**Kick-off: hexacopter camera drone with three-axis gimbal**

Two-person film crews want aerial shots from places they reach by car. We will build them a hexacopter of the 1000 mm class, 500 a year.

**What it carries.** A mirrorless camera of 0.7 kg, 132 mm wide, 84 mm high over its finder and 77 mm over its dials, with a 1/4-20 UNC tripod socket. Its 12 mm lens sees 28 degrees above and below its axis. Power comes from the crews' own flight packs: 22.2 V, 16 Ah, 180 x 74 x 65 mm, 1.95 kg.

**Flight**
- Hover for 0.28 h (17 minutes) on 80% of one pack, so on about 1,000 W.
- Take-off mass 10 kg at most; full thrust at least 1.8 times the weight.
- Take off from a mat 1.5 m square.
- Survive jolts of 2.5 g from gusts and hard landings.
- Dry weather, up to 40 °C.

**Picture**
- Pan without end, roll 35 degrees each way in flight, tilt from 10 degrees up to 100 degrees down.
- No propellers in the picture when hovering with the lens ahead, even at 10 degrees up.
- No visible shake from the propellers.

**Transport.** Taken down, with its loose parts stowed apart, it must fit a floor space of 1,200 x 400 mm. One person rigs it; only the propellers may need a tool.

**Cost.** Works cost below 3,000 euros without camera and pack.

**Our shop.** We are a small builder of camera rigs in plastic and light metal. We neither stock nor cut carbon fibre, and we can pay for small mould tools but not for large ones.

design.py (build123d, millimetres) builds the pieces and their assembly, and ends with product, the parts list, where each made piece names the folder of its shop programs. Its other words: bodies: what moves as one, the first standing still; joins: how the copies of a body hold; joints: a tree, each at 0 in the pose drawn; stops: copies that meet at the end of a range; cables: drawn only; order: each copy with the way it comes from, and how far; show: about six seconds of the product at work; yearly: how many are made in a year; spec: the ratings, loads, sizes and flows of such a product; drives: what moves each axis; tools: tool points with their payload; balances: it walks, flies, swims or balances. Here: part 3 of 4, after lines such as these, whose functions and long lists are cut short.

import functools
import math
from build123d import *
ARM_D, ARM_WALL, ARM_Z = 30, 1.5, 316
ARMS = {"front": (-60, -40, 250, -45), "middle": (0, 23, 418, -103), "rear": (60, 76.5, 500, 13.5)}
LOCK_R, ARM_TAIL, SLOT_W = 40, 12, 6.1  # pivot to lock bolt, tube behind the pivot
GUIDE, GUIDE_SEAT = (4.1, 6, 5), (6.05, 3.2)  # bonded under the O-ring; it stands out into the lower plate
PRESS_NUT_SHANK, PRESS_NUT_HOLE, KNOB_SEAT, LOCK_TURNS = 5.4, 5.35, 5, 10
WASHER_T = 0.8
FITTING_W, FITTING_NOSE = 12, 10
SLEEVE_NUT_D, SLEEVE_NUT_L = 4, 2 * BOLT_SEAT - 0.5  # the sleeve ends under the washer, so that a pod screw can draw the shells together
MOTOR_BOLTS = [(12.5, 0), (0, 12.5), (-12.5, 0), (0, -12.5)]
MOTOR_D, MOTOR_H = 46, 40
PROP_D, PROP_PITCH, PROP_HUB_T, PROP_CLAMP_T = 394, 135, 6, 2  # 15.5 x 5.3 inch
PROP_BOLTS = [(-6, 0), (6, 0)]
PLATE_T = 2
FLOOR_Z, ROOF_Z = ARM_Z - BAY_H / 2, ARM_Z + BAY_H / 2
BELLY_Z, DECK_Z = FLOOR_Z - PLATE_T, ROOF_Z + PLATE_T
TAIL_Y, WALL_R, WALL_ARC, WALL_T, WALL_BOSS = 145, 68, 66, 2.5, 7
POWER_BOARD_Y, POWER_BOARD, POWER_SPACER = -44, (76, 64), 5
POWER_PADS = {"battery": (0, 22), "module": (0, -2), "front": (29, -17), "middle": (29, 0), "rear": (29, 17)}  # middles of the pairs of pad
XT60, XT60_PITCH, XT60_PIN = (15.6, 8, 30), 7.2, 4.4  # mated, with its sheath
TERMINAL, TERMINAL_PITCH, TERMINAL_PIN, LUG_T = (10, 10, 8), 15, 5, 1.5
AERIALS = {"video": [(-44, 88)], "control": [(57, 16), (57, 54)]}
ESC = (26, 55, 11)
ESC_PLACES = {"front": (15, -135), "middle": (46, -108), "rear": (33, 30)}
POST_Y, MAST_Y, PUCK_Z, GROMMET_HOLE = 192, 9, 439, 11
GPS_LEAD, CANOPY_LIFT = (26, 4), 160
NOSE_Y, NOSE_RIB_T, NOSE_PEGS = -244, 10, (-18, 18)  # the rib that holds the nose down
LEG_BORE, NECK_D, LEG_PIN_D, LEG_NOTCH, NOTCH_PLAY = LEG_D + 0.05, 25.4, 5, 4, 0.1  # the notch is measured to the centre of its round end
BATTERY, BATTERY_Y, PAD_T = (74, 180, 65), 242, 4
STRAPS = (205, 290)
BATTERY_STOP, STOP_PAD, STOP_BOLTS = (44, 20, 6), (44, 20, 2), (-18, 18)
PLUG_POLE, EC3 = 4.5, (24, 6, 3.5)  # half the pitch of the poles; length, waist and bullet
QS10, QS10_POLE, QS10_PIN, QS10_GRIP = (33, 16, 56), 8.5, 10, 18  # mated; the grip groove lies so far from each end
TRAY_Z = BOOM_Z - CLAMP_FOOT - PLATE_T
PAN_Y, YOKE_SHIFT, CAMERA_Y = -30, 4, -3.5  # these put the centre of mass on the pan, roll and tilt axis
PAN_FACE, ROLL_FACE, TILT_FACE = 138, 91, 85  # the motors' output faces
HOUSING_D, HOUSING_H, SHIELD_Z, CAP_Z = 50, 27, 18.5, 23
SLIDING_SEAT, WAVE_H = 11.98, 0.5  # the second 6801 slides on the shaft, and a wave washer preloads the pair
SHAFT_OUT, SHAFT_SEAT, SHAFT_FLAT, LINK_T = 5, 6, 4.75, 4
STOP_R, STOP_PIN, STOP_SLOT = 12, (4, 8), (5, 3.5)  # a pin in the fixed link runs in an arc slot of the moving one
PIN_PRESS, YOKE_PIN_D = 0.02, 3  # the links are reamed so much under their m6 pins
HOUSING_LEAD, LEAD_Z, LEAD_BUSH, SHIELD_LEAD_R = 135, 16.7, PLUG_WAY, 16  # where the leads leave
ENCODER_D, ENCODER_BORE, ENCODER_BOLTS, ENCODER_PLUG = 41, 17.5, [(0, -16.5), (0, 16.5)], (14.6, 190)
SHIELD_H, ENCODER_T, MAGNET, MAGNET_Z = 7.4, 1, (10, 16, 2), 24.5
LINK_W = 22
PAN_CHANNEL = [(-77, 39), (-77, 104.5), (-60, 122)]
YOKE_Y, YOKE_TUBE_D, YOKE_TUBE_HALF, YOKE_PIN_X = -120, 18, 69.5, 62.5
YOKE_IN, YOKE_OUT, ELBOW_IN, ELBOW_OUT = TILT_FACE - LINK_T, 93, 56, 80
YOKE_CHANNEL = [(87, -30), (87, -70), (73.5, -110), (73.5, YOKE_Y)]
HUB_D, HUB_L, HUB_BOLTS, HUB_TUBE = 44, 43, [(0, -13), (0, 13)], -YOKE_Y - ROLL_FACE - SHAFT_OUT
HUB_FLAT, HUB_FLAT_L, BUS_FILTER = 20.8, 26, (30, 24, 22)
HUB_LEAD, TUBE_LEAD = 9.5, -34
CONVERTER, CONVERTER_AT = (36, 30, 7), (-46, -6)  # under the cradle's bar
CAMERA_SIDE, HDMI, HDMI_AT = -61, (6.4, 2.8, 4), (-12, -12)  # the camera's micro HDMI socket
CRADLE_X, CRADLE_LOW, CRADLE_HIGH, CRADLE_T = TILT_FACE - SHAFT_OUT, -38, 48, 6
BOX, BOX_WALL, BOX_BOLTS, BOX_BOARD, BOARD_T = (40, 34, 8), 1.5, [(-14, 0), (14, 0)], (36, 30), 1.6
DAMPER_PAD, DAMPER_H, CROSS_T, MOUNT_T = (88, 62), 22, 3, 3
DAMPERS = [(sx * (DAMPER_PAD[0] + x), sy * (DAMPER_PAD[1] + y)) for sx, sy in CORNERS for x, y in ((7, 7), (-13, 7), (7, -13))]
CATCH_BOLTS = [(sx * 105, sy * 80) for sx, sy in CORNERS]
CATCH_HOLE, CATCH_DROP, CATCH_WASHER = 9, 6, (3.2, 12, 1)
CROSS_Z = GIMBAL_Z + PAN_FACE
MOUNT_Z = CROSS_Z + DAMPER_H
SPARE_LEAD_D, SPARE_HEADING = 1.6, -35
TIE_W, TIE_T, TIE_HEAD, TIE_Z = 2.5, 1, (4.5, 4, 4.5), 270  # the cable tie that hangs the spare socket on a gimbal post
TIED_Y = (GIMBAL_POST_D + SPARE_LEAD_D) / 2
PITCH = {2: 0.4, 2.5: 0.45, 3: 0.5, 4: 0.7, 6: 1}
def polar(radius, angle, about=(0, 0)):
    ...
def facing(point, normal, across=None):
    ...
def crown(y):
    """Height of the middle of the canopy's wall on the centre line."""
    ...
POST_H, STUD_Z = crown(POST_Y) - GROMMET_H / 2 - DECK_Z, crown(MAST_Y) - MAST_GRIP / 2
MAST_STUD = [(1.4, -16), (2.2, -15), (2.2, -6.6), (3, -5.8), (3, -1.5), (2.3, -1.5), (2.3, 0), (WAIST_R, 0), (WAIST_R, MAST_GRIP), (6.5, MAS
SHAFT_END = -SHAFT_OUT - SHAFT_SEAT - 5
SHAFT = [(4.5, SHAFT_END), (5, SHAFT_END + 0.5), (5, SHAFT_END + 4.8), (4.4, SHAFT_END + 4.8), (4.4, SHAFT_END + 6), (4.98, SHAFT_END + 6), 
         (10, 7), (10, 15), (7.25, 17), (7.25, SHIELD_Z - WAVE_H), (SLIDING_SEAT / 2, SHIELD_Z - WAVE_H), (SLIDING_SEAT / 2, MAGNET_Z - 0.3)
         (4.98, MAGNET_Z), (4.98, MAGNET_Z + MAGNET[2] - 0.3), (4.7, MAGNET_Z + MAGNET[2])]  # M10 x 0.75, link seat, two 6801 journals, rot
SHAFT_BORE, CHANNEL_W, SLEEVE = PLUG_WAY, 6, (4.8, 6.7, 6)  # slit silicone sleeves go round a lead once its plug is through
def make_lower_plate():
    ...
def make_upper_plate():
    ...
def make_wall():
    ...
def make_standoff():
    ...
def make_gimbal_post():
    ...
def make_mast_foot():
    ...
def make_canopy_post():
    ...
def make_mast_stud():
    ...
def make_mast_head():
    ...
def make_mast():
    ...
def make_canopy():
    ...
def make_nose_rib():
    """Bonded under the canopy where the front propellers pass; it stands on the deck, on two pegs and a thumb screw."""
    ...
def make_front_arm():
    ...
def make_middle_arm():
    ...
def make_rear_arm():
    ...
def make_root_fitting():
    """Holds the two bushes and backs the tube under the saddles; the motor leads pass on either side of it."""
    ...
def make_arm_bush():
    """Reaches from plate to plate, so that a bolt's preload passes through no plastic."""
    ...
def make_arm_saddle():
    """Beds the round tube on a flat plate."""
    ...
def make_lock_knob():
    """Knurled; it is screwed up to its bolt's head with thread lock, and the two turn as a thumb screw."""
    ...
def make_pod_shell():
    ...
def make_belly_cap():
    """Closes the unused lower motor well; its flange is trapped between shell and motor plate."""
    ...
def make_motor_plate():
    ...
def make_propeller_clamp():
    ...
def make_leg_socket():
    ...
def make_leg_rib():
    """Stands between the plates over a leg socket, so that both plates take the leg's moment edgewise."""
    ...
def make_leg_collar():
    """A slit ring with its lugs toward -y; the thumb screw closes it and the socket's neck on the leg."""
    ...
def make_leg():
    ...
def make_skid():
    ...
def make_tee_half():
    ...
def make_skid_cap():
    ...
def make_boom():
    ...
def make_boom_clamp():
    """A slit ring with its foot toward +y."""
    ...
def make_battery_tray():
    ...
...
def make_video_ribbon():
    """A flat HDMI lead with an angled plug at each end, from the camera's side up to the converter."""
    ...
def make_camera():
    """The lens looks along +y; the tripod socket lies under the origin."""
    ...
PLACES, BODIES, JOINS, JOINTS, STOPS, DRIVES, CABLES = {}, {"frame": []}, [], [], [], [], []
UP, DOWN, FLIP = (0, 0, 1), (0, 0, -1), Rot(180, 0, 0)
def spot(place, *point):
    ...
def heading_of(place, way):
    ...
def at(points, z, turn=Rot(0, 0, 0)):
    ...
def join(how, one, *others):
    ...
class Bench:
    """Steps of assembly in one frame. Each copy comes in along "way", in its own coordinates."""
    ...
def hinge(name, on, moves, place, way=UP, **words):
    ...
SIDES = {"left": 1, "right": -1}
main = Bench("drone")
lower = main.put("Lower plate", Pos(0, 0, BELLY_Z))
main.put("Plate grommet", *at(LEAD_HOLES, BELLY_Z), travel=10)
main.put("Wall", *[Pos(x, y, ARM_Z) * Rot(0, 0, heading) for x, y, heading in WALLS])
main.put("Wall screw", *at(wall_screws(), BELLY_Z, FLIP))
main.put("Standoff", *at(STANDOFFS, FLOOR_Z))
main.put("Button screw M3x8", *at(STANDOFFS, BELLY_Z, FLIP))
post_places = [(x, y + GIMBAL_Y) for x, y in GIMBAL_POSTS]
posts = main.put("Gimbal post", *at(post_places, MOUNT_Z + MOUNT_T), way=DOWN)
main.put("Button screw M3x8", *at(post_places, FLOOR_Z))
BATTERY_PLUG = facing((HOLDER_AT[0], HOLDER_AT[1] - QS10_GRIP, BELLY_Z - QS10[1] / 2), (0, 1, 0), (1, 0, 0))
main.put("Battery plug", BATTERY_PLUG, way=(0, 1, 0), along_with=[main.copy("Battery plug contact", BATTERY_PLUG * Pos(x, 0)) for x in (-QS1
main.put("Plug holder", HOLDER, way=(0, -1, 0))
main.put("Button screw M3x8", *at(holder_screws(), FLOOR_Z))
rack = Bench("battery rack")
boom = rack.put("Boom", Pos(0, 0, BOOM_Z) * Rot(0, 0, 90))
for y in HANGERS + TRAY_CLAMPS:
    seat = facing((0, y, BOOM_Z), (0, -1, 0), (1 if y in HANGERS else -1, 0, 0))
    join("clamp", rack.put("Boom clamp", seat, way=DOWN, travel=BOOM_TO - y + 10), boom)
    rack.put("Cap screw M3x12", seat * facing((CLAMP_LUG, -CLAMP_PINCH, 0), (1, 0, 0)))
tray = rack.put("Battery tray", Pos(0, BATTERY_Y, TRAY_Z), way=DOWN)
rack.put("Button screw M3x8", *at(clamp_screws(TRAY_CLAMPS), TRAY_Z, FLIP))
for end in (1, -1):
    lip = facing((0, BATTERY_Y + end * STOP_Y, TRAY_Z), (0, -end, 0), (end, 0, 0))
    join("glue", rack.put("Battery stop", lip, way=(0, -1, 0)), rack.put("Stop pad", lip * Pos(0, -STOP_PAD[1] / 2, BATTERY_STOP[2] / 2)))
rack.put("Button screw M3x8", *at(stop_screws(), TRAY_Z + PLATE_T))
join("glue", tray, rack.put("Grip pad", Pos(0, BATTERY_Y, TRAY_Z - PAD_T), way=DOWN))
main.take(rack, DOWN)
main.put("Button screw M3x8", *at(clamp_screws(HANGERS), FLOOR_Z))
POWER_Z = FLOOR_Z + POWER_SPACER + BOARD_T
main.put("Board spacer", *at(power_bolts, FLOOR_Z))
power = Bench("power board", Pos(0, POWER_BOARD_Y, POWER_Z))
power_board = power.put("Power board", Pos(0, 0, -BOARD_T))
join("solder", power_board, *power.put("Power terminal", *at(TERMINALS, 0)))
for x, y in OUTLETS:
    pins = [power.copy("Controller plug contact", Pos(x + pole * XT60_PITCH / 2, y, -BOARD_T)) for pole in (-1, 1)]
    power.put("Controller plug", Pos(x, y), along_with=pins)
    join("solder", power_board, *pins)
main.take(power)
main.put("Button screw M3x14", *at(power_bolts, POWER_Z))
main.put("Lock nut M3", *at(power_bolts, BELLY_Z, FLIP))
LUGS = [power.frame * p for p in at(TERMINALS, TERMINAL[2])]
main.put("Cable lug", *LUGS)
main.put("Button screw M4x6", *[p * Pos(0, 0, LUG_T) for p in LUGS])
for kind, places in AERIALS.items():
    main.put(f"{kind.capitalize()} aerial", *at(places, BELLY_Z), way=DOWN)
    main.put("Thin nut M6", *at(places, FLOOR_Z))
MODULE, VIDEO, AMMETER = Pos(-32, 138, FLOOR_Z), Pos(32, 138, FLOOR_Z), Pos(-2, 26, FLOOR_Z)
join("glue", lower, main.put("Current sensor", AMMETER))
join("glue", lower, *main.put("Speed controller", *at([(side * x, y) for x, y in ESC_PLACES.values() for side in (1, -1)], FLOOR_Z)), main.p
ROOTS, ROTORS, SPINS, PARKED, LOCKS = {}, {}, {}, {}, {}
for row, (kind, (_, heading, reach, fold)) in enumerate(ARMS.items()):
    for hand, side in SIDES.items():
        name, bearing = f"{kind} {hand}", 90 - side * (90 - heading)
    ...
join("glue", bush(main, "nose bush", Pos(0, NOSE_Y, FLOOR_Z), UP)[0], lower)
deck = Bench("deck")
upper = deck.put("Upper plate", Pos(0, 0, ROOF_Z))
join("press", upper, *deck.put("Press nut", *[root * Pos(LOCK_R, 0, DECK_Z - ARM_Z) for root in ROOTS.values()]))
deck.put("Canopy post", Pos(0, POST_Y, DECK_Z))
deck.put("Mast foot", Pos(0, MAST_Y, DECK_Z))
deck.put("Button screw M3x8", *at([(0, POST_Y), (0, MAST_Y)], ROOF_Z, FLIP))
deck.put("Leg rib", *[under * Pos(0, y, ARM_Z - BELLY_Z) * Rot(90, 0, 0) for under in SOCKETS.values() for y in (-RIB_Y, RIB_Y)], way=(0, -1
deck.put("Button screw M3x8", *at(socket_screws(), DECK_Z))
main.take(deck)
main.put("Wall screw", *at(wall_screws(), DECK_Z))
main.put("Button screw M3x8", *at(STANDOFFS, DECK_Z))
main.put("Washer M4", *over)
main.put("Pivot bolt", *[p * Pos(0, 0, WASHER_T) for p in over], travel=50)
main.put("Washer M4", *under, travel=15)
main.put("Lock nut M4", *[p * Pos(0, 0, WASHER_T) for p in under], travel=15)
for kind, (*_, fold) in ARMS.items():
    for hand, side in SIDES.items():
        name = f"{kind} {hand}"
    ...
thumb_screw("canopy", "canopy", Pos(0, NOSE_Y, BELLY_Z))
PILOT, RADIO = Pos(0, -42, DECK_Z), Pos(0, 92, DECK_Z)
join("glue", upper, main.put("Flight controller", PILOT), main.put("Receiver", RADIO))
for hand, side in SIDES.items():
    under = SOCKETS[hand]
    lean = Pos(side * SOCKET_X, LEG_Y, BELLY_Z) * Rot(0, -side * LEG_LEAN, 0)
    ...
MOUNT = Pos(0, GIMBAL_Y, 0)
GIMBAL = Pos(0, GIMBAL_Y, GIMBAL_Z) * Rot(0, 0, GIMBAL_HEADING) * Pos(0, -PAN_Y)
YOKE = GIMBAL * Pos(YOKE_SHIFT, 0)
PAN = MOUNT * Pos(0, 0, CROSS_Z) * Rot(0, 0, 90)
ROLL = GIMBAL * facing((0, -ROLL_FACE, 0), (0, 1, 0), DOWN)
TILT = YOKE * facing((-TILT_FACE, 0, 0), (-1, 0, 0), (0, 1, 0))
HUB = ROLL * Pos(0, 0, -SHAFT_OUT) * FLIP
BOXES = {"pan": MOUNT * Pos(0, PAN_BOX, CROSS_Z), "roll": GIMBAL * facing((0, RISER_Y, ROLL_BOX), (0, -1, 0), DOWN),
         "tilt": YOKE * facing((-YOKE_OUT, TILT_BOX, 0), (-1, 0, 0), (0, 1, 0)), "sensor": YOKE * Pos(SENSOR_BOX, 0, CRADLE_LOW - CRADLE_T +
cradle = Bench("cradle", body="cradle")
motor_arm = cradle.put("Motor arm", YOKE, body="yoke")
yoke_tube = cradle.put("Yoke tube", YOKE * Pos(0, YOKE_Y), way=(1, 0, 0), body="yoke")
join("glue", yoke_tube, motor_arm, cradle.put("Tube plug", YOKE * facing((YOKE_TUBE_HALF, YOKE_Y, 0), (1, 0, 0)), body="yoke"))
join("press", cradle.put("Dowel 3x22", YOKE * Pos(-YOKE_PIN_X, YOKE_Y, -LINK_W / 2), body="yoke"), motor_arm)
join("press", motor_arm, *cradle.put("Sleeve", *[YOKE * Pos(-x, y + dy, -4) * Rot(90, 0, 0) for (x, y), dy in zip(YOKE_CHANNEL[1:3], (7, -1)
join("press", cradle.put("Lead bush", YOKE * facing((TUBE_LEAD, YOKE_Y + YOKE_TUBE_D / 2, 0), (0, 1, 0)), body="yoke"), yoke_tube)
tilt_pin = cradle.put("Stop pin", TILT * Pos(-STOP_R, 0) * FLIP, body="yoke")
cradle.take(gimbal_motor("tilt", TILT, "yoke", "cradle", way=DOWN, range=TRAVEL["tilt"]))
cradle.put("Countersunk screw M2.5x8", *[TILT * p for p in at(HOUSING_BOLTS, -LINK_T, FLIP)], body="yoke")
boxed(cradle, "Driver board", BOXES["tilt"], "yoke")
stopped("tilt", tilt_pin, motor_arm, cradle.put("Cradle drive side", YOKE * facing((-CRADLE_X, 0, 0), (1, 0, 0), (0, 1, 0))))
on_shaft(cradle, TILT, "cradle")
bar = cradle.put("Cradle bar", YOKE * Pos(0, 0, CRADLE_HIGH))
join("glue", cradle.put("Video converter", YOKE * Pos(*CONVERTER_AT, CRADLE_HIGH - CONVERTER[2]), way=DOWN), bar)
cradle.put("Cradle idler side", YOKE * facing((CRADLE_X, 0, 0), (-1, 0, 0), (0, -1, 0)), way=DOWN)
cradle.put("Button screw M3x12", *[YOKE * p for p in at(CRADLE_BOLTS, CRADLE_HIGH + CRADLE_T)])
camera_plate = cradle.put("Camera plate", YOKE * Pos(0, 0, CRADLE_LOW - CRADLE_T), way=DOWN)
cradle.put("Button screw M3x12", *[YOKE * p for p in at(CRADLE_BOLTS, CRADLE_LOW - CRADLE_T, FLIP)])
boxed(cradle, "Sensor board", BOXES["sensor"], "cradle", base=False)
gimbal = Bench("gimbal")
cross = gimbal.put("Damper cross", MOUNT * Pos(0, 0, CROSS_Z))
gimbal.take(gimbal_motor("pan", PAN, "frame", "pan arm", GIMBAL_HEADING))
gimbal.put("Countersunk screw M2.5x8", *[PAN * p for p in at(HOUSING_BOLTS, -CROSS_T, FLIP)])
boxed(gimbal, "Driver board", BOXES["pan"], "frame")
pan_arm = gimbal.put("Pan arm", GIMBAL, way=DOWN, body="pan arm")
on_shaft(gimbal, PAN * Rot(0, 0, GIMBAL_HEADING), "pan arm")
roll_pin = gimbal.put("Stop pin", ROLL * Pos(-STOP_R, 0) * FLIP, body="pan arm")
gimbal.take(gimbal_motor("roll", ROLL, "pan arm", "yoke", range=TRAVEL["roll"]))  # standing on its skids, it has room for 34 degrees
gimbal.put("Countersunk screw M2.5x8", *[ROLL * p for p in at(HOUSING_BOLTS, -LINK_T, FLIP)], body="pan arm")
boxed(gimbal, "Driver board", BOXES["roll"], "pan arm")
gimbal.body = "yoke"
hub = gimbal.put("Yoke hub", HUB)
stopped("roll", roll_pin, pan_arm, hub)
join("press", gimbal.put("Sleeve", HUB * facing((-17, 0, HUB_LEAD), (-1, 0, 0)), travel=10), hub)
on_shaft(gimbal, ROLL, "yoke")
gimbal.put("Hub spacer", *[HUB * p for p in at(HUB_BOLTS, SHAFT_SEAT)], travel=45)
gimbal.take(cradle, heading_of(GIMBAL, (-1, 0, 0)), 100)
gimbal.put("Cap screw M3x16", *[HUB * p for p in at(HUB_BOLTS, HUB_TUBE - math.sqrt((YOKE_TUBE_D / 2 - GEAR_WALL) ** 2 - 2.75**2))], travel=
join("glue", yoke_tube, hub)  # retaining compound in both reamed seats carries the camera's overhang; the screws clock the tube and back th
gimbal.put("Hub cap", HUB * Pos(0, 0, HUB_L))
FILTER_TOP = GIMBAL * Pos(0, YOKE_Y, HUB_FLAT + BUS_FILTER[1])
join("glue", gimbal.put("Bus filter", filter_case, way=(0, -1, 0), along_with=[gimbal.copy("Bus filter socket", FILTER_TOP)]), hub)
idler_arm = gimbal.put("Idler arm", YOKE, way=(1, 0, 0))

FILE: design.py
IDLER = YOKE * facing((YOKE_OUT - 7, 0, 0), (1, 0, 0))
idler_ring = gimbal.copy("Bearing 688 inner", IDLER, "cradle")
join("press", gimbal.put("Bearing 688 outer", IDLER, along_with=[idler_ring]), idler_arm)
gimbal.put("Idler pin", IDLER * Pos(0, 0, 5), body="cradle")
gimbal.put("Countersunk screw M4x20", YOKE * facing((ELBOW_OUT, YOKE_Y, 0), (1, 0, 0)))  # tightened once the pin has lined the arm up
gimbal.body = "cradle"
camera = gimbal.put("Camera", YOKE * Pos(0, CAMERA_Y), way=(0, 1, 0), travel=70)
gimbal.put("Camera screw", YOKE * Pos(0, CAMERA_Y, CRADLE_LOW - CRADLE_T) * FLIP)
join("press", gimbal.put("Video ribbon", YOKE * Pos(0, CAMERA_Y + HDMI_AT[0]), path=[heading_of(YOKE, way) for way in ((-HDMI[2] - 0.5, 0, 0), (0, -30, 0), (0, 0, 70))]), camera)

mount = Bench("mount")
mount_plate = mount.put("Mount plate", MOUNT * Pos(0, 0, MOUNT_Z))
STEERING = MOUNT * Pos(0, 64, MOUNT_Z + MOUNT_T) * Rot(0, 0, 180)
join("glue", mount.put("Gimbal controller", STEERING), mount_plate)
mount.put("Catch bolt", *[MOUNT * p for p in at(CATCH_BOLTS, MOUNT_Z + MOUNT_T)], travel=40)
mount.put("Lock nut M3", *[MOUNT * p for p in at(CATCH_BOLTS, MOUNT_Z, FLIP)], travel=40)
main.take(mount, DOWN)

main.put("Button screw M3x8", *at(post_places, MOUNT_Z, FLIP))
main.take(gimbal, DOWN)
main.put("Damper", *[MOUNT * p for p in at(DAMPERS, CROSS_Z)], in_place="threaded")
CATCH_Z = CROSS_Z - CROSS_T - CATCH_DROP  # the dampers sag 1 in hover and 2.2 at 2.5 g: the washers catch the gimbal only if they tear
main.put("Catch washer", *[MOUNT * p for p in at(CATCH_BOLTS, CATCH_Z, FLIP)])
main.put("Lock nut M3", *[MOUNT * p for p in at(CATCH_BOLTS, CATCH_Z - CATCH_WASHER[2], FLIP)])
GIMBAL_PLUG = Pos(-92, -90, CROSS_Z - CROSS_T - 3) * Rot(0, 0, SPARE_HEADING) * Rot(0, 18, 0)
main.put("Gimbal plug", GIMBAL_PLUG, way=DOWN, body="plug", along_with=[main.copy("Gimbal plug contact", GIMBAL_PLUG * Pos(x, 0, 3 - EC3[0]), "plug") for x in (-PLUG_POLE, PLUG_POLE)])
hinge("plug", "frame", "plug", GIMBAL_PLUG, type="ball", slack=True)
LEAD_TIE = Pos(*post_places[1], TIE_Z) * Rot(0, 0, SPARE_HEADING)
join("tie", main.put("Cable tie", LEAD_TIE, in_place="tied"), posts[1])

# ---- Battery, canopy, mast and propellers
PACK = Pos(0, BATTERY_Y, TRAY_Z - PAD_T - BATTERY[2])
BALANCE_PLUG = PACK * Pos(14, BATTERY[1] / 2 + 2, 10)
battery = main.put("Battery", PACK, way=DOWN, along_with=[main.copy("Balance plug", BALANCE_PLUG)])
for strap in main.put("Battery strap", *at([(0, y) for y in STRAPS], TRAY_Z + (PLATE_T - PAD_T - BATTERY[2]) / 2), in_place="wound"):
    join("tie", strap, battery, tray)

hood = Bench("canopy", body="canopy")
canopy = hood.put("Canopy")
nose_rib = hood.put("Nose rib", Pos(0, NOSE_Y, DECK_Z), way=DOWN, travel=90)
join("glue", nose_rib, canopy)
join("press", hood.put("Insert M4", Pos(0, NOSE_Y, DECK_Z) * FLIP), nose_rib)
hood.put("Grommet", *[Pos(0, y, crown(y)) for y in (POST_Y, MAST_Y)], travel=10)
# The mast is clamped in the canopy and lifts off with it, so the compass keeps its heading; its lead has slack for that.
mast = Bench("mast", Pos(0, MAST_Y, 0), "canopy")
stud = mast.put("Mast stud", Pos(0, 0, STUD_Z))
rod = mast.put("Mast", Pos(0, 0, STUD_Z + 1))
head = mast.put("Mast head", Pos(0, 0, PUCK_Z))
PUCK = Pos(0, 0, PUCK_Z) * Rot(0, 0, -62)
join("glue", rod, stud, head)
join("glue", mast.put("Satellite puck", PUCK), head)
hood.take(mast)
hood.put("Washer M6", Pos(0, MAST_Y, STUD_Z) * FLIP)
hood.put("Thin nut M6", Pos(0, MAST_Y, STUD_Z - 1.6) * FLIP)
main.take(hood, travel=110)
hinge("canopy", "frame", "canopy", Pos(0, POST_Y, DECK_Z + POST_H), type="slide", range=[0, CANOPY_LIFT], comes_out=True, after={"canopy lock": LOCK_TURNS * 360}, holds_by="hand")

for name, place in ROTORS.items():
    main.body = f"{name} rotor"
    main.put("Propeller CCW" if SPINS[name] > 0 else "Propeller CW", place)
    main.put("Propeller clamp", place * Pos(0, 0, PROP_HUB_T))
    main.put("Button screw M3x14", *[place * p for p in at(PROP_BOLTS, PROP_HUB_T + PROP_CLAMP_T)])


# ---------------------------------------------------------------- wiring
def cable(d, colour, *runs):
    """Each run is a body, a frame and points in that frame."""
    corners = [(body, Vector(spot(frame, *point))) for body, frame, *points in runs for point in points]
    stops = corners[:1]
    for (body, a), (following, b) in zip(corners, corners[1:]):
        if body == following and (b - a).length > 50:  # long runs lie straight
            stops += [(body, a + (b - a).normalized() * 15), (body, b - (b - a).normalized() * 15)]
        stops.append((following, b))
    ways = [(b - a).normalized() for (_, a), (_, b) in zip(stops, stops[1:])]
    through = [[body, [round(v, 2) for v in point], [round(v, 4) for v in (a + b).normalized()]] for (body, point), a, b in zip(stops, ways[:1] + ways, ways + ways[-1:])]
    CABLES.append({"d": d, "finish": f"{colour} rubber", "through": through})


def fixed(*points):
    return "frame", Location(), *points


def from_box(name, body, end):
    """Out of a board's plug, through the notch in that end of its box."""
    round_the_arm = [(26, 2, 13), (26, -12, 12), (29, -18, 0), (35, -23, -10)] if (name, end) == ("roll", 1) else []
    return body, BOXES[name], (end * 12, 8, BOX[2] + 1.6), (end * (BOX[0] / 2 + 2), 8, BOX[2] + 2.4), *round_the_arm


def into_motor(frame, body, *points):
    """Points as radius and height in the plane of a gimbal motor's lead hole."""
    return body, frame * Rot(0, 0, HOUSING_LEAD), *[(r, 0, z) for r, z in [(HOUSING_D / 2 + 3, LEAD_Z), (HOUSING_D / 2 - 4, LEAD_Z), *points]]


LOW, HIGH, ON_DECK = FLOOR_Z + 6, ROOF_Z - 6, DECK_Z + 7
LANES = {"front": [(13, -182), (10, -200)], "middle": [(44, -144), (35, -151), (34, -161)], "rear": [(43, -9), (50, -24), (51, -70), (66, -92), (72, -118), (82, -129)]}  # from each controller to its arm's root
FEEDS = {"front": [(27, -72, 353), (19, -87, 350), (15, -93, 332), (15, -96, 314)], "middle": [(35, -47, 353), (44, -54, 347), (44, -58, 332), (44, -68, 312)],
         "rear": [(35, -30, 353), (44, -32, 347), (44, -25, 332), (35, -15, 319), (28, -6, 310)]}  # from each plug, over the deck and down a hatch to its controller
for colour, pole in (("red", -1), ("black", 1)):
    x, plug = 31 + 4.5 * pole, BATTERY_PLUG * Pos(QS10_POLE * pole, 0)
    cable(6, colour, ("frame", PACK * Pos(x, BATTERY[1] / 2), (-52, 0, 16), (-50, 16, 22), (-42, 28, 44), (-20, 27, 68), (-3, 10, 81)), fixed((x, 315, 261), (x, 230, 264)), ("frame", plug, (0, 3, QS10[2] + 22), (0, 0, QS10[2])))
    inboard = [(20, 68, 318), (4, 52, 319), (-2, 34, 318), (-2, 18, 318)] if pole < 0 else [(31, 66, 320), (18, 46, 320), (13.5, 26, 319)]  # plus passes the current sensor
    cable(6, colour, ("frame", plug, (0, 0, 0)), fixed((x + 1, 92, BELLY_Z - 9), (x - pole, 80, FLOOR_Z - 1), *inboard), ("frame", LUGS[pole > 0], (0, 26, 3.4), (0, 18, 3.4)))
    cable(1.6, colour, fixed((3.5 * pole, POWER_BOARD_Y + POWER_PADS["module"][1], POWER_Z), (pole - 4, -38, HIGH), (pole - 14, -10, HIGH), (pole - 15, 70, LOW + 4), (2 * pole - 32, 108, LOW), (2 * pole - 32, 118, LOW)))
    cable(1.6, colour, fixed((-18, 130 + 2 * pole, LOW), (19, 130 + 2 * pole, LOW)))
    tied = pole * SPARE_LEAD_D / 2
    cable(SPARE_LEAD_D, colour, fixed((-18, 146 + 2 * pole, LOW), (-6, 146 + pole, FLOOR_Z + 4), (-4, 144 + pole, BELLY_Z), (-9, 138 + pole, BELLY_Z - 6), (pole - 26, 110, BELLY_Z - 3), (pole - 44, -64, BELLY_Z - 4), (-58, -80 - pole, BELLY_Z - 5), (-76, -85 - pole, BELLY_Z - 8)),
          ("frame", LEAD_TIE, (tied, TIED_Y + 1, 9), (tied, TIED_Y, 0), (tied, TIED_Y + 1, -9), (1.5 * pole, 10, MOUNT_Z - TIE_Z)), ("plug", GIMBAL_PLUG, (PLUG_POLE * pole, 0, 8), (PLUG_POLE * pole, 0, 0)))
    cable(1.6, colour, fixed((pole - 23, 118, LOW), (pole - 21, 104, LOW), (pole - 17, 60, LOW - 2), (pole - 15, -6, FLOOR_Z + 2.4), (pole - 4, -76, FLOOR_Z + 2.4), (pole - 3, -86, FLOOR_Z + 4), (pole - 3, -93, BELLY_Z), (pole - 3, -95, MOUNT_Z + 18), (2 * pole - 4, -104, MOUNT_Z + 12)), ("frame", STEERING, (4 - 2 * pole, -20, 8)))
cable(1.4, "white", ("frame", BALANCE_PLUG, (0, -2, 28), (0, 4, 26), (0, 5, 19), (0, 1, 13), (0, 0, 8)))  # flat, of seven wires
for kind, (x, y) in ESC_PLACES.items():
    for hand, side in SIDES.items():
        name, reach, (pad_x, pad_y) = f"{kind} {hand}", ARMS[kind][2], POWER_PADS[kind]
        aft = -1 if kind == "rear" else 1
        inlet, shift = y + aft * ESC[1] / 2, 6 * (kind == "rear")
        for colour, pole in (("red", -1), ("black", 1)):
            pin = power.frame * Pos(side * pad_x + pole * XT60_PITCH / 2, pad_y, XT60[2])
            cable(3, colour, ("frame", pin, (0, 0, 0), (0, 0, 5)), fixed(*[(side * px + 1.6 * pole, py, pz) for px, py, pz in FEEDS[kind]], (side * (x - shift) + 2.5 * pole, inlet, LOW + 1)))
        lane = side * (-9.3 if kind == "front" else 9.3)
        for colour, k in (("red", -1), ("yellow", 0), ("black", 1)):
            cable(3, colour, fixed((side * (x + shift), y - ESC[1] / 2, LOW + 3.1 * k), *[(side * px, py, ARM_Z - 3 * (n == 0) + 3.1 * k) for n, (px, py) in enumerate(LANES[kind])]),
                  (f"{name} arm", ROOTS[name], (-ARM_TAIL - FITTING_NOSE, lane, 3.1 * k), (-ARM_TAIL, lane, 3.1 * k), (LOCK_R + 10, lane, 3.1 * k), (LOCK_R + 30, lane, 3.1 * k), (reach - 100, 3.1 * k, 4), (reach - 40, 3.1 * k, 5), (reach - 20, 3.1 * k, 5)))
        cable(1.6, "white", fixed((side * x, y, FLOOR_Z + ESC[2]), (side * x, y + 3 * aft, ROOF_Z), (side * x, y + 14 * aft, ON_DECK)), ("frame", PILOT, (side * x / 4, -37 * aft, 8), (side * x / 4, -27 * aft, 8)))
cable(2.4, "black", ("frame", MODULE, (6, 6, 11), (14, 7, 20)), fixed((-4, TAIL_Y - 2, ROOF_Z), (-8, 130, ON_DECK - 2), (-19, 105, DECK_Z + 2), (-18, 0, ON_DECK - 2)), ("frame", PILOT, (-15, 27, 6)))
cable(2.4, "black", ("frame", RADIO, (6, -22, 7), (8, -40, 4), (12, -85, 3)), ("frame", PILOT, (13, 27, 5)))
cable(3, "black", ("canopy", mast.frame * PUCK, (28, 0, 3.5), (33, 0, -8)), ("canopy", Pos(*GPS_LEAD, 0), (0, -6, 412), (0, 0, 400), (0, 0, 390), (2, 14, 368), (0, 50, 358)),
      fixed((24, 96, 354), (6, 114, 352), (-12, 96, 351), (-12, 20, 348)), ("frame", PILOT, (-2, 38, 11), (2, 27, 10)))
cable(1.6, "white", ("frame", AMMETER, (10, 0, 8), (16, 0, 11)), fixed((23, 24, 322), (24, 21, DECK_Z), (20, 8, ON_DECK)), ("frame", PILOT, (9, 36, 5), (8, 27, 5)))
for x, y in AERIALS["control"]:
    cable(1.2, "grey", ("frame", RADIO, (y / 10 - 4, -22, 9)), fixed((14, 60, ON_DECK + 2), (34, 30 + y / 3, DECK_Z + 2), (46, 16 + 0.6 * y, HIGH), (x - 1, y, ARM_Z), (x, y, BELLY_Z + 7)))
for x, y in AERIALS["video"]:
    cable(1.8, "grey", ("frame", VIDEO, (2, -22, 6), (0, -29, 9)), fixed((16, 101, ARM_Z), (x + 16, y + 3, ARM_Z + 3), (x + 2, y, ARM_Z - 2), (x, y, BELLY_Z + 7)))
cable(2.4, "black", ("frame", PILOT, (0, -27, 8), (0, -40, 8)), fixed((3, -94, ROOF_Z), (3, -94, BELLY_Z), (3, -95, MOUNT_Z + 20), (4, -104, MOUNT_Z + 12)), ("frame", STEERING, (-4, -20, 8)))
cable(1.6, "yellow", ("frame", VIDEO, (-6, -22, 6)), fixed((19, 104, LOW), (12, 80, LOW - 2), (15, -6, FLOOR_Z + 2.4), (5, -76, FLOOR_Z + 2.4), (4, -85, FLOOR_Z + 4), (4, -90.5, BELLY_Z), (7, -94, MOUNT_Z + 18), (10, -104, MOUNT_Z + 12)), ("frame", STEERING, (-10, -20, 8)))

BEHIND_SHIELD = [(SHIELD_LEAD_R + 1.5, LEAD_Z + 1.5), (SHIELD_LEAD_R, LEAD_Z + 5), (SHIELD_LEAD_R, 24.3)]  # bends of radius 5
DOWN_THE_SHAFT = BEHIND_SHIELD + [(14.5, 27.8), (11, 29.3), (5, 29.3), (1.5, 27.8), (0, 24.3)]
cable(2.4, "black", ("frame", STEERING, (-28, 8, 8), (-38, 14, 7)), ("frame", MOUNT, (54, 20, MOUNT_Z + 7), (55, 0, MOUNT_Z - 4), (42, -32, CROSS_Z + 11)), ("frame", BOXES["pan"], *from_box("pan", "frame", 1)[:1:-1]))
cable(2.4, "black", ("frame", STEERING, (0, 20, 10), (0, 32, 16)), ("frame", MOUNT, (0, 14, CROSS_Z + 56), (0, 4, CROSS_Z + 56), (0, 0, CROSS_Z + 48)))
cable(2.4, "black", ("pan arm", GIMBAL * Pos(0, PAN_Y, PAN_FACE), (0, 0, 23.5), (0, 0, 4), (0, 0, SHAFT_END), (6, -6, -24), (14, -19, -22), (14, -27, -18)), ("pan arm", GIMBAL, (8, *PAN_CHANNEL[2]), (1, -67, 114), (0, *PAN_CHANNEL[1]), (10, -77, 92), (13.5, -86, 89)),
      ("pan arm", BOXES["roll"], *from_box("roll", "pan arm", -1)[:1:-1]))
for axis, frame, body, end in (("pan", PAN, "frame", -1), ("roll", ROLL, "pan arm", 1), ("tilt", TILT, "yoke", 1)):
    cable(1.3, "black", from_box(axis, body, end), into_motor(frame, body, (18, 15)))
    cable(1, "black", from_box(axis, body, end), into_motor(frame, body, *BEHIND_SHIELD), (body, frame, (*polar(SHIELD_LEAD_R, HOUSING_LEAD + 16), 29), (*polar(*ENCODER_PLUG), 29)))
cable(1.5, "black", from_box("roll", "pan arm", 1), into_motor(ROLL, "pan arm", *DOWN_THE_SHAFT),
      ("yoke", HUB, (0, 0, -20), (0, 0, 8.5), (-1.5, 0, 12), (-5, 0, 13.5), (-11, 0, 12.6), (-18, 0, HUB_LEAD), (-24, 0, HUB_LEAD), (-32, 0, 11)), ("yoke", FILTER_TOP, (2, 13, 4), (3, 11, 15), (4, 4, 18), (4, 0, 11), (4, 0, 3)))
cable(1.5, "black", ("yoke", FILTER_TOP, (-4, 0, 3), (-5, 1, 9), (-12, 5, 11), (-20, 12, 0), (-28, 19, -30)),
      ("yoke", YOKE * Pos(TUBE_LEAD, YOKE_Y), (0, 18, 3), (0, 12, 0), (0, 7, 0), (-3, 1, 0), (-12, -2, 0)), ("yoke", YOKE, (-YOKE_PIN_X, YOKE_Y - 3.5, 0), (-71, YOKE_Y - 2, -2), (-73.5, YOKE_Y + 3, -4), *[(-x, y, -4) for x, y in YOKE_CHANNEL[2:0:-1]], (-87, -62, -4), (-87, -56, -9), (-90, -58, -14), (-92, -68, -14)),
      ("yoke", BOXES["tilt"], *from_box("tilt", "yoke", -1)[:1:-1]))
cable(1.5, "black", from_box("tilt", "yoke", 1), into_motor(TILT, "yoke", *DOWN_THE_SHAFT),
      ("cradle", YOKE, (-TILT_FACE - 15, 0, 0), (-70, 0, 0), (-65, 0, -6), (-65, 0, CRADLE_LOW - 4), (-52, -8, CRADLE_LOW - 9), (0, -17, CRADLE_LOW - 9)), ("cradle", BOXES["sensor"], *from_box("sensor", "cradle", -1)[:1:-1]))
cable(1.3, "black", ("cradle", YOKE, (-58, CONVERTER_AT[1] + CONVERTER[1] / 2, CRADLE_HIGH - 4), (-62, 15, CRADLE_HIGH - 7), (-66, 13, 26), (-64, 4, -20), (-62, 2, CRADLE_LOW - 5), (-52, -6, CRADLE_LOW - 11), (0, -19, CRADLE_LOW - 10)),
      ("cradle", BOXES["sensor"], *from_box("sensor", "cradle", -1)[:1:-1]))
cable(2, "black", from_box("sensor", "cradle", 1), ("cradle", YOKE, (77, -15, CRADLE_LOW - 10), (78, -16, -26), (71, -16, -18)))


def copies(piece, shape):
    return [place * shape for place in PLACES[piece]]


if __name__ == "__main__":
    assembly = Compound(children=[
        *copies("Lower plate", make_lower_plate()),  # Lower plate
        *copies("Upper plate", make_upper_plate()),  # Upper plate
        *copies("Wall", make_wall()),  # Wall
        *copies("Standoff", make_standoff()),  # Standoff
        *copies("Canopy", make_canopy()),  # Canopy
        *copies("Nose rib", make_nose_rib()),  # Nose rib
        *copies("Canopy post", make_canopy_post()),  # Canopy post
        *copies("Mast foot", make_mast_foot()),  # Mast foot
        *copies("Mast stud", make_mast_stud()),  # Mast stud
        *copies("Mast", make_mast()),  # Mast
        *copies("Mast head", make_mast_head()),  # Mast head
        *copies("Front arm", make_front_arm()),  # Front arm
        *copies("Middle arm", make_middle_arm()),  # Middle arm
        *copies("Rear arm", make_rear_arm()),  # Rear arm
        *copies("Root fitting", make_root_fitting()),  # Root fitting
        *copies("Arm bush", make_arm_bush()),  # Arm bush
        *copies("Arm saddle", make_arm_saddle()),  # Arm saddle
        *copies("Lock knob", make_lock_knob()),  # Lock knob
        *copies("Pod shell", make_pod_shell()),  # Pod shell
        *copies("Belly cap", make_belly_cap()),  # Belly cap
        *copies("Motor plate", make_motor_plate()),  # Motor plate
        *copies("Propeller clamp", make_propeller_clamp()),  # Propeller clamp
        *copies("Leg socket", make_leg_socket()),  # Leg socket
        *copies("Leg rib", make_leg_rib()),  # Leg rib
        *copies("Leg collar", make_leg_collar()),  # Leg collar
        *copies("Leg", make_leg()),  # Leg
        *copies("Skid", make_skid()),  # Skid
        *copies("Tee half", make_tee_half()),  # Tee half
        *copies("Skid cap", make_skid_cap()),  # Skid cap
        *copies("Boom", make_boom()),  # Boom
        *copies("Boom clamp", make_boom_clamp()),  # Boom clamp
        *copies("Battery tray", make_battery_tray()),  # Battery tray
        *copies("Battery stop", make_battery_stop()),  # Battery stop
        *copies("Plug holder", make_plug_holder()),  # Plug holder
        *copies("Gimbal post", make_gimbal_post()),  # Gimbal post
        *copies("Mount plate", make_mount_plate()),  # Mount plate
        *copies("Damper cross", make_damper_cross()),  # Damper cross
        *copies("Motor housing", make_motor_housing()),  # Motor housing
        *copies("End shield", make_end_shield()),  # End shield
        *copies("Motor cap", make_motor_cap()),  # Motor cap
        *copies("Cap plug", make_cap_plug()),  # Cap plug
        *copies("Gimbal shaft", make_gimbal_shaft()),  # Gimbal shaft
        *copies("Pan arm", make_pan_arm()),  # Pan arm
        *copies("Yoke hub", make_yoke_hub()),  # Yoke hub
        *copies("Hub cap", make_hub_cap()),  # Hub cap
        *copies("Yoke tube", make_yoke_tube()),  # Yoke tube
        *copies("Tube plug", make_tube_plug()),  # Tube plug
        *copies("Motor arm", make_motor_arm()),  # Motor arm
        *copies("Idler arm", make_idler_arm()),  # Idler arm
        *copies("Idler pin", make_idler_pin()),  # Idler pin
        *copies("Cradle drive side", make_cradle_drive_side()),  # Cradle drive side
        *copies("Cradle idler side", make_cradle_idler_side()),  # Cradle idler side
        *copies("Cradle bar", make_cradle_bar()),  # Cradle bar
        *copies("Camera plate", make_camera_plate()),  # Camera plate
        *copies("Box half", make_box_half()),  # Box half
        *copies("Power board", make_power_board()),  # Power board
        *copies("Driver board", make_driver_board()),  # Driver board
        *copies("Sensor board", make_sensor_board()),  # Sensor board
        *copies("Encoder board", make_encoder_board()),  # Encoder board
        *copies("Motor base", make_motor_base()),  # Motor base
        *copies("Motor stator", make_motor_stator()),  # Motor stator
        *copies("Motor bearing", ring(4.04, 9, 4)),  # Motor bearing
        *copies("Motor magnet ring", make_motor_ring()),  # Motor magnet ring
        *copies("Motor bell", make_motor_bell()),  # Motor bell
        *copies("Propeller CCW", make_propeller(1)),  # Propeller CCW
        *copies("Propeller CW", make_propeller(-1)),  # Propeller CW
        *copies("Speed controller", make_case(ESC)),  # Speed controller
        *copies("Power module", make_case((28, 40, 11), sockets=5)),  # Power module
        *copies("Video transmitter", make_case((26, 44, 12), sockets=4)),  # Video transmitter
        *copies("Flight controller", make_case((40, 54, 16), sockets=8)),  # Flight controller
        *copies("Receiver", make_case((25, 44, 13), sockets=4)),  # Receiver
        *copies("Satellite puck", make_puck()),  # Satellite puck
        *copies("Battery", make_case(BATTERY, 4)),  # Battery
        *copies("Balance plug", make_case((18, 4, 8), 0.5)),  # Balance plug
        *copies("Battery plug", make_battery_plug()),  # Battery plug
        *copies("Battery plug contact", make_rod(QS10_PIN, QS10[2])),  # Battery plug contact
        *copies("Controller plug", make_controller_plug()),  # Controller plug
        *copies("Controller plug contact", make_rod(XT60_PIN, XT60[2] + BOARD_T)),  # Controller plug contact
        *copies("Power terminal", make_terminal()),  # Power terminal
        *copies("Cable lug", make_cable_lug()),  # Cable lug
        *copies("Current sensor", make_current_sensor()),  # Current sensor
        *copies("Control aerial", make_aerial([(2.5, -80, 2)])),  # Control aerial
        *copies("Video aerial", make_aerial([(15, -66, 7), (15, -48, 4), (3, -45)])),  # Video aerial
        *copies("Battery strap", make_strap()),  # Battery strap
        *copies("Grip pad", make_case((66, 170, PAD_T), 0.5)),  # Grip pad
        *copies("Stop pad", make_case(STOP_PAD, 0.5)),  # Stop pad
        *copies("Gimbal stator", make_gimbal_stator()),  # Gimbal stator
        *copies("Gimbal rotor", ring(20.05, 27, 8)),  # Gimbal rotor
        *copies("Encoder magnet", ring(*MAGNET)),  # Encoder magnet
        *copies("Slip ring case", make_slip_ring_case()),  # Slip ring case
        *copies("Slip ring rotor", ring(3, 5, 21)),  # Slip ring rotor
        *copies("Gimbal controller", make_case((56, 40, 16), sockets=8)),  # Gimbal controller
        *copies("Gimbal plug", make_plug(*EC3)),  # Gimbal plug
        *copies("Gimbal plug contact", make_rod(EC3[2], EC3[0] - 3)),  # Gimbal plug contact
        *copies("Cable tie", make_cable_tie()),  # Cable tie

        *copies("Video converter", make_video_converter()),  # Video converter
        *copies("Video ribbon", make_video_ribbon()),  # Video ribbon
        *copies("Bus filter", make_case(BUS_FILTER)),  # Bus filter
        *copies("Bus filter socket", make_case((15, 4, 3), 0.4)),  # Bus filter socket
        *copies("Lead bush", make_lead_bush()),  # Lead bush
        *copies("Hub spacer", ring(3.2, 6, 9)),  # Hub spacer
        *copies("Damper", make_damper()),  # Damper
        *copies("Grommet", make_grommet()),  # Grommet
        *copies("Camera", make_camera()),  # Camera
        *copies("Camera screw", make_knob(11, 6.35)),  # Camera screw
        *copies("Leg thumb screw", make_knob(20, 4)),  # Leg thumb screw
        *copies("Bearing 6801 inner", ring(12, 14.9, 5)),  # Bearing 6801 inner
        *copies("Bearing 6801 outer", ring(15.3, 21, 5)),  # Bearing 6801 outer
        *copies("Bearing 688 inner", ring(8, 10.6, 5)),  # Bearing 688 inner
        *copies("Bearing 688 outer", ring(11, 16, 5)),  # Bearing 688 outer
        *copies("Pivot bolt", make_screw("ISO7380", 4, 45)),  # Pivot bolt
        *copies("Lock bolt", make_screw("ISO7380", 4, 45)),  # Lock bolt
        *copies("Catch bolt", make_screw("ISO7380", 3, 40)),  # Catch bolt
        *copies("Wall screw", make_screw("TAPPING", 2.9, 9.5)),  # Wall screw
        *copies("Button screw M2.5x14", make_screw("ISO7380", 2.5, 14)),  # Button screw M2.5x14
        *copies("Button screw M2.5x20", make_screw("ISO7380", 2.5, 20)),  # Button screw M2.5x20
        *copies("Button screw M2.5x25", make_screw("ISO7380", 2.5, 25)),  # Button screw M2.5x25
        *copies("Button screw M3x8", make_screw("ISO7380", 3, 8)),  # Button screw M3x8
        *copies("Button screw M3x12", make_screw("ISO7380", 3, 12)),  # Button screw M3x12
        *copies("Button screw M3x14", make_screw("ISO7380", 3, 14)),  # Button screw M3x14
        *copies("Button screw M4x6", make_screw("ISO7380", 4, 6)),  # Button screw M4x6
        *copies("Cap screw M2x4", make_screw("ISO4762", 2, 4)),  # Cap screw M2x4
        *copies("Cap screw M2x6", make_screw("ISO4762", 2, 6)),  # Cap screw M2x6
        *copies("Cap screw M2.5x12", make_screw("ISO4762", 2.5, 12)),  # Cap screw M2.5x12
        *copies("Cap screw M3x12", make_screw("ISO4762", 3, 12)),  # Cap screw M3x12
        *copies("Cap screw M3x16", make_screw("ISO4762", 3, 16)),  # Cap screw M3x16
        *copies("Countersunk screw M2.5x8", make_screw("ISO10642", 2.5, 8)),  # Countersunk screw M2.5x8
        *copies("Countersunk screw M4x20", make_screw("ISO10642", 4, 20)),  # Countersunk screw M4x20
        *copies("Set screw M2x4", make_screw("ISO4026", 2, 4)),  # Set screw M2x4
        *copies("Set screw M3x6", make_screw("ISO4026", 3, 6)),  # Set screw M3x6
        *copies("Nut M2.5", make_nut(2.5, 5, 2)),  # Nut M2.5
        *copies("Lock nut M3", make_nut(3, 5.5, 2.4, 1.6)),  # Lock nut M3
        *copies("Lock nut M4", make_nut(4, 7, 3.2, 1.8)),  # Lock nut M4
        *copies("Shaft nut", make_nut(10, 16, 5)),  # Shaft nut
        *copies("Washer M4", ring(4.3, 9, WASHER_T)),  # Washer M4
        *copies("Washer M6", ring(6.4, 12, 1.6)),  # Washer M6
        *copies("Catch washer", ring(*CATCH_WASHER)),  # Catch washer
        *copies("Thin nut M6", make_nut(6, 10, 3)),  # Thin nut M6
        *copies("Press nut", make_press_nut()),  # Press nut
        *copies("Insert M4", make_insert(4, 6)),  # Insert M4
        *copies("Sleeve nut", make_sleeve_nut()),  # Sleeve nut
        *copies("Pod screw", make_pod_screw()),  # Pod screw
        *copies("O-ring", make_o_ring(4, 1)),  # O-ring
        *copies("Guide sleeve", ring(*GUIDE)),  # Guide sleeve
        *copies("Stop pin", make_rod(*STOP_PIN)),  # Stop pin
        *copies("Dowel 5x28", make_rod(LEG_PIN_D, 28)),  # Dowel 5x28
        *copies("Dowel 3x22", make_rod(YOKE_PIN_D, LINK_W)),  # Dowel 3x22
        *copies("Board spacer", ring(3.2, 6, POWER_SPACER)),  # Board spacer
        *copies("Sleeve", ring(*SLEEVE)),  # Sleeve
        *copies("Plate grommet", make_plate_grommet()),  # Plate grommet
        *copies("Wave washer", ring(12.2, 14.8, WAVE_H)),  # Wave washer
    ])

LAMINATE = "phenolic laminate"
ALLOY, NYLON = "aluminium 6061-T6", "PA6-GF30"
CARBON, OLIVE, BLACK, PCB = "#232325 plastic", "#606a53 plastic", "black plastic", "green plastic"
ANODISED, RED = "#1c1c1e anodised", "#a3172d anodised"
OUTRUNNER = "brushless outrunner motor 4114, 400 rpm/V, 22.2 V 650 W"
TORQUER = "frameless torque motor 44 x 8, 22.2 V 10 W"  # 0.21 N m an ampere, 11 ohms: 0.95 A rated, 1.9 A peak
MAIN_PLUG, SMALL_PLUG = "QS10-S anti-spark plug pair, 180 A continuous", "EC3 two-pole socket with shrouded contacts"
BRANCH_PLUG = "XT60 plug with upright board socket, 60 A"
FLIGHT_PACK = "lithium polymer battery 6S 22.2 V 16 Ah 15C with seven-wire balance lead"  # a flight pack has no cut-off, which would drop the aircraft
LINE_FILTER = "LC supply filter 22.2 V 3 A with two four-way sockets, signals passed through"
SLIP_RING = "capsule slip ring 12.4 mm, 12 ways of 2 A"
IDLER_BEARING = "BEARING 688-2RS"  # sealed, as its face lies in the open


def female(d, start, end, pitch=None, at=(0, 0)):
    return {"male": False, "d": d, "pitch": pitch or PITCH[d], "from": [*at, start], "to": [*at, end]}


def male(*sizes):
    return {**female(*sizes), "male": True}


def made(folder, material, finish, threads=None):
    return {"folder": folder, "material": material, "finish": finish, **({"threads": threads} if threads else {})}


def unit(name, material, finish, grams, threads=None):
    return {"bought": name, "material": material, "finish": finish, "grams": grams, **({"threads": threads} if threads else {})}


def hovering(turns):
    return {f"{name} rotor": 360 * turns * spin for name, spin in SPINS.items()}


product = {
    "name": "Hexacopter camera drone with gimbal",
    "yearly": 500,
    "pieces": {
        "Lower plate": made("lower_plate", LAMINATE, CARBON),
        "Upper plate": made("upper_plate", LAMINATE, CARBON),
        "Wall": made("wall", NYLON, BLACK),
        "Standoff": made("standoff", ALLOY, ANODISED),
        "Canopy": made("canopy", "ABS", "#1b1b1e paint"),
        "Nose rib": made("nose_rib", "PA12", BLACK),
        "Canopy post": made("canopy_post", ALLOY, RED),
        "Mast foot": made("mast_foot", ALLOY, ANODISED),
        "Mast stud": made("mast_stud", ALLOY, ANODISED, [male(6, MAST_STUD[4][1], MAST_STUD[2][1])]),
        "Mast": made("mast", "aluminium 7075-T6", ANODISED),
        "Mast head": made("mast_head", ALLOY, "aluminium"),
        "Front arm": made("front_arm", LAMINATE, CARBON),
        "Middle arm": made("middle_arm", LAMINATE, CARBON),
        "Rear arm": made("rear_arm", LAMINATE, CARBON),
        "Root fitting": made("root_fitting", NYLON, OLIVE),
        "Arm bush": made("arm_bush", "aluminium 7075-T6", ANODISED),
        "Arm saddle": made("arm_saddle", NYLON, BLACK),
        "Lock knob": made("lock_knob", ALLOY, ANODISED),
        "Pod shell": made("pod_shell", NYLON, OLIVE),
        "Belly cap": made("belly_cap", NYLON, OLIVE),
        "Motor plate": made("motor_plate", ALLOY, ANODISED),
        "Propeller clamp": made("propeller_clamp", ALLOY, "aluminium"),
        "Leg socket": made("leg_socket", NYLON, OLIVE),
        "Leg rib": made("leg_rib", ALLOY, ANODISED),
        "Leg collar": made("leg_collar", ALLOY, ANODISED),
        "Leg": made("leg", ALLOY, ANODISED),
        "Skid": made("skid", ALLOY, ANODISED),
        "Tee half": made("tee_half", NYLON, OLIVE),
        "Skid cap": made("skid_cap", "rubber EPDM", "black rubber"),
        "Boom": made("boom", LAMINATE, CARBON),
        "Boom clamp": made("boom_clamp", ALLOY, RED),
        "Battery tray": made("battery_tray", LAMINATE, CARBON),
        "Battery stop": made("battery_stop", ALLOY, ANODISED),
        "Plug holder": made("plug_holder", ALLOY, ANODISED),
        "Gimbal post": made("gimbal_post", ALLOY, ANODISED),
        "Mount plate": made("mount_plate", LAMINATE, CARBON),
        "Damper cross": made("damper_cross", ALLOY, ANODISED),
        "Motor housing": made("motor_housing", ALLOY, ANODISED, [female(47, HOUSING_H, CAP_Z - 0.5, 0.75)]),
        "End shield": made("end_shield", ALLOY, ANODISED),
        "Motor cap": made("motor_cap", ALLOY, ANODISED, [male(47, 0, 3, 0.75)]),
        "Cap plug": made("cap_plug", ALLOY, "aluminium"),
        "Gimbal shaft": made("gimbal_shaft", "aluminium 7075-T6", "aluminium", [male(10, SHAFT_END, SHAFT[2][1], 0.75)]),
        "Pan arm": made("pan_arm", ALLOY, ANODISED),
        "Yoke hub": made("yoke_hub", ALLOY, ANODISED, [female(37, HUB_L, HUB_L - 5, 0.75)]),
        "Hub cap": made("hub_cap", ALLOY, ANODISED, [male(37, -4.2, -1.2, 0.75)]),
        "Yoke tube": made("yoke_tube", ALLOY, ANODISED),
        "Tube plug": made("tube_plug", "brass C360", "brass"),
        "Motor arm": made("motor_arm", ALLOY, ANODISED),
        "Idler arm": made("idler_arm", ALLOY, ANODISED),
        "Idler pin": made("idler_pin", "stainless steel 303", "stainless steel", [male(6, -12.6, -17.5)]),
        "Cradle drive side": made("cradle_drive_side", ALLOY, ANODISED),
        "Cradle idler side": made("cradle_idler_side", "stainless steel 304", "blackened steel", [female(6, 0, SHAFT_SEAT)]),
        "Cradle bar": made("cradle_bar", ALLOY, ANODISED),
        "Camera plate": made("camera_plate", ALLOY, ANODISED),
        "Box half": made("box_half", NYLON, BLACK),
        "Power board": made("power_board", "FR4", PCB),
        "Driver board": made("driver_board", "FR4", PCB),
        "Sensor board": made("sensor_board", "FR4", PCB),
        "Encoder board": made("encoder_board", "FR4", PCB),
        "Motor base": unit(OUTRUNNER, ALLOY, ANODISED, 22, [female(3, 0, 6, at=p) for p in MOTOR_BOLTS]),
        "Motor stator": unit(OUTRUNNER, "copper", "copper", 88),
        "Motor bearing": unit(OUTRUNNER, "bearing steel 100Cr6", "steel", 1),
        "Motor magnet ring": unit(OUTRUNNER, "mild steel S235", "black paint", 34),
        "Motor bell": unit(OUTRUNNER, ALLOY, "chrome", 15, [female(3, MOTOR_H, MOTOR_H - 7, at=p) for p in PROP_BOLTS]),
        "Propeller CCW": unit("carbon propeller 15.5 x 5.3, anticlockwise", LAMINATE, "#39393b plastic", 28),
        "Propeller CW": unit("carbon propeller 15.5 x 5.3, clockwise", LAMINATE, "#39393b plastic", 28),
        "Speed controller": unit("brushless speed controller 6S 40 A, sleeved", "PVC", BLACK, 40),
        "Power module": unit("fused power module 6S in; 5 V 3 A, 12 V 1 A and filtered 22.2 V 5 A out", "ABS", "grey plastic", 35),
        "Video transmitter": unit("video transmitter 5.8 GHz 12 V 3 W", ALLOY, "aluminium", 35),
        "Flight controller": unit("flight controller 5 V 2 W with gyros, accelerometers and barometer", ALLOY, "grey paint", 95),
        "Receiver": unit("radio receiver 2.4 GHz 5 V, 16 channels", "ABS", BLACK, 15),
        "Satellite puck": unit("satellite receiver and compass 5 V with a plug-in lead", "ABS", "white plastic", 30),
        "Battery": unit(FLIGHT_PACK, "PVC", "#15172a plastic", 1950),
        "Balance plug": unit(FLIGHT_PACK, "PA6", "white plastic", 1),
        "Battery plug": unit(MAIN_PLUG, "PA6", BLACK, 16),
        "Battery plug contact": unit(MAIN_PLUG, "copper", "brass", 17),
        "Controller plug": unit(BRANCH_PLUG, "PA6", "yellow plastic", 3),
        "Controller plug contact": unit(BRANCH_PLUG, "brass C360", "brass", 2),
        "Power terminal": unit("tinned board terminal M4, 180 A", "brass C360", "nickel", 6, [female(4, TERMINAL[2], TERMINAL[2] - 6.5)]),
        "Cable lug": unit("tinned crimp lug 8 AWG, M4", "copper", "nickel", 3),
        "Current sensor": unit("Hall current sensor 200 A, 5 V", "ABS", BLACK, 14),
        "Control aerial": unit("panel-mount whip aerial 2.4 GHz with coaxial lead", "ABS", BLACK, 7, [male(6, 0, 7)]),
        "Video aerial": unit("panel-mount cloverleaf aerial 5.8 GHz with coaxial lead", "ABS", BLACK, 12, [male(6, 0, 7)]),
        "Battery strap": unit("hook-and-loop strap 20 x 350", "fabric", "black fabric", 6),
        "Grip pad": unit("self-adhesive anti-slip foam pad 66 x 170 x 4", "foam", "black rubber", 8),
        "Stop pad": unit("self-adhesive foam pad 44 x 20 x 2", "foam", "black rubber", 0.3),
        "Gimbal stator": unit(TORQUER, "copper", "copper", 46),
        "Gimbal rotor": unit(TORQUER, "mild steel S235", "steel", 15),
        "Encoder magnet": unit("diametric ring magnet 16 x 10 x 2", "sintered steel", "nickel", 1.8),
        "Slip ring case": unit(SLIP_RING, "ABS", BLACK, 7),
        "Slip ring rotor": unit(SLIP_RING, "brass C360", "brass", 3),
        "Gimbal controller": unit("gimbal controller 22.2 V 2 W", ALLOY, ANODISED, 63),
        "Gimbal plug": unit(SMALL_PLUG, "PA6", "#2b3276 plastic", 4),
        "Gimbal plug contact": unit(SMALL_PLUG, "brass C360", "brass", 1.5),
        "Cable tie": unit("weatherproof cable tie 2.5 x 100, 80 N", "PA6", BLACK, 0.2),
        "Video converter": unit("HDMI to composite video converter 22.2 V 1 W", "ABS", BLACK, 11),
        "Video ribbon": unit("flat micro HDMI lead with angled plugs", "PET", "#b9b7b4 plastic", 2),
        "Bus filter": unit(LINE_FILTER, "ABS", BLACK, 18),
        "Bus filter socket": unit(LINE_FILTER, "PA6", "white plastic", 0.3),
        "Lead bush": unit("split rubber cable bush 4.5 x 6.5", "rubber EPDM", "black rubber", 0.1),
        "Hub spacer": unit("aluminium spacer 3.2 x 6 x 9", ALLOY, "aluminium", 0.5),
        "Damper": unit("rubber damping ball 200 g, 2 N/mm", "silicone", "black rubber", 3.5),
        "Grommet": unit("rubber canopy grommet 8 x 11", "rubber EPDM", "black rubber", 0.6),
        "Camera": unit("mirrorless camera, 84 high at most, with 12 mm lens and its own battery", "PC", "#202022 plastic", 690, [female(6.35, CRADLE_LOW, CRADLE_LOW + 7, 1.27)]),
        "Camera screw": unit("camera thumb screw 1/4-20 UNC", "stainless steel 303", "stainless steel", 11, [male(6.35, 0, -11, 1.27)]),
        "Leg thumb screw": unit("star knob screw M4x20 with nylon locking patch", "bolt steel 23MnB4", BLACK, 5, [male(4, 0, -20)]),
        "Bearing 6801 inner": {"bought": "BEARING 6801"},
        "Bearing 6801 outer": {"bought": "BEARING 6801"},
        "Bearing 688 inner": unit(IDLER_BEARING, "bearing steel 100Cr6", "steel", 1.2),
        "Bearing 688 outer": unit(IDLER_BEARING, "bearing steel 100Cr6", "steel", 2.8),
        "Pivot bolt": {"bought": "ISO7380 M4x45"},
        "Lock bolt": {"bought": "ISO7380 M4x45"},
        "Catch bolt": unit("button head screw M3x40, threaded to the head", "stainless steel 304", "stainless steel", 2, [male(3, 0, -40)]),
        "Wall screw": {"bought": "TAPPING 2.9x9.5", "finish": "blackened steel"},
        "Button screw M2.5x14": {"bought": "ISO7380 M2.5x14", "finish": "blackened steel"},
        "Button screw M2.5x20": {"bought": "ISO7380 M2.5x20", "finish": "blackened steel"},
        "Button screw M2.5x25": {"bought": "ISO7380 M2.5x25", "finish": "blackened steel"},
        "Button screw M3x8": {"bought": "ISO7380 M3x8", "finish": "blackened steel"},
        "Button screw M3x12": {"bought": "ISO7380 M3x12", "finish": "blackened steel"},
        "Button screw M3x14": {"bought": "ISO7380 M3x14", "finish": "blackened steel"},
        "Button screw M4x6": {"bought": "ISO7380 M4x6"},
        "Cap screw M2x4": {"bought": "ISO4762 M2x4", "finish": "blackened steel"},
        "Cap screw M2x6": {"bought": "ISO4762 M2x6", "finish": "blackened steel"},
        "Cap screw M2.5x12": {"bought": "ISO4762 M2.5x12", "finish": "blackened steel"},
        "Cap screw M3x12": {"bought": "ISO4762 M3x12", "finish": "blackened steel"},
        "Cap screw M3x16": {"bought": "ISO4762 M3x16", "finish": "blackened steel"},
        "Countersunk screw M2.5x8": {"bought": "ISO10642 M2.5x8", "finish": "blackened steel"},
        "Countersunk screw M4x20": {"bought": "ISO10642 M4x20", "finish": "blackened steel"},
        "Set screw M2x4": {"bought": "ISO4026 M2x4", "finish": "blackened steel"},
        "Set screw M3x6": {"bought": "ISO4026 M3x6", "finish": "blackened steel"},
        "Nut M2.5": {"bought": "ISO4032 M2.5"},
        "Lock nut M3": {"bought": "ISO10511 M3"},
        "Lock nut M4": {"bought": "ISO10511 M4"},
        "Shaft nut": {"bought": "ISO4035 M10x0.75"},
        "Washer M4": {"bought": "ISO7089 M4"},
        "Washer M6": {"bought": "ISO7089 M6"},
        "Catch washer": unit("large washer 3.2 x 12 x 1", "stainless steel 304", "stainless steel", 0.8),
        "Thin nut M6": {"bought": "ISO4035 M6"},
        "Press nut": {"bought": "CLINCH M4"},  # of the broaching kind, for laminate
        "Insert M4": {"bought": "INSERT M4x6"},
        "Sleeve nut": unit("knurled sleeve nut M2.5, 4 x 8.5", "stainless steel 303", "blackened steel", 0.7, [female(2.5, -SLEEVE_NUT_L, 1.2)]),
        "Pod screw": unit("socket cap screw M2.5x8 with captive washer", "bolt steel 23MnB4", "blackened steel", 0.6, [male(2.5, 0, -7.5)]),
        "O-ring": {"bought": "ORING 4x1"},
        "Guide sleeve": unit("stainless dowel sleeve 4.1 x 6 x 5", "stainless steel 303", "stainless steel", 0.6),
        "Stop pin": {"bought": "ISO2338 4x8"},
        "Dowel 5x28": {"bought": "ISO2338 5x28"},
        "Dowel 3x22": {"bought": "ISO2338 3x22"},
        "Board spacer": unit("nylon spacer 3.2 x 6 x 5", "PA6", "white plastic", 0.1),
        "Sleeve": unit("slit silicone cable sleeve 4.8 x 6.7 x 6", "silicone", "black rubber", 0.1),
        "Plate grommet": unit("rubber cable grommet 16 x 20 x 2", "rubber EPDM", "black rubber", 1.6),
        "Wave washer": unit("wave washer 12.2 x 14.8 for ball bearings, 20 N at its fitted height", "spring steel", "steel", 0.2),
    },
    "bodies": BODIES,
    # "glue" is epoxy at tubes, bushes, guide sleeves, saddles, tees, nose rib, mast, stators and magnets; under the cased electronics, the puck, the cap plugs and the foam pads it is peelable tape
    # The battery plug is drawn mated; the holder keeps the frame's half, and the pack's half pulls out aft
    # "tie" is a hook-and-loop strap or a cable tie, and grommets and dampers are buttoned into their holes
    # Every metal thread without a lock nut has medium thread lock; of those worked by hand, lock bolts have an O-ring and leg screws a nylon patch
    # Lead bushes and sleeves are drawn without their slit
    "joins": JOINS,
    "joints": sorted(JOINTS, key=lambda joint: ("frame" != joint["on"]) + ("yoke" == joint["on"])),
    "stops": STOPS,
    "drives": DRIVES,
    "tools": [{"on": camera_plate, "at": spot(GIMBAL), "payload_kg": 0.7}],
    "balances": True,
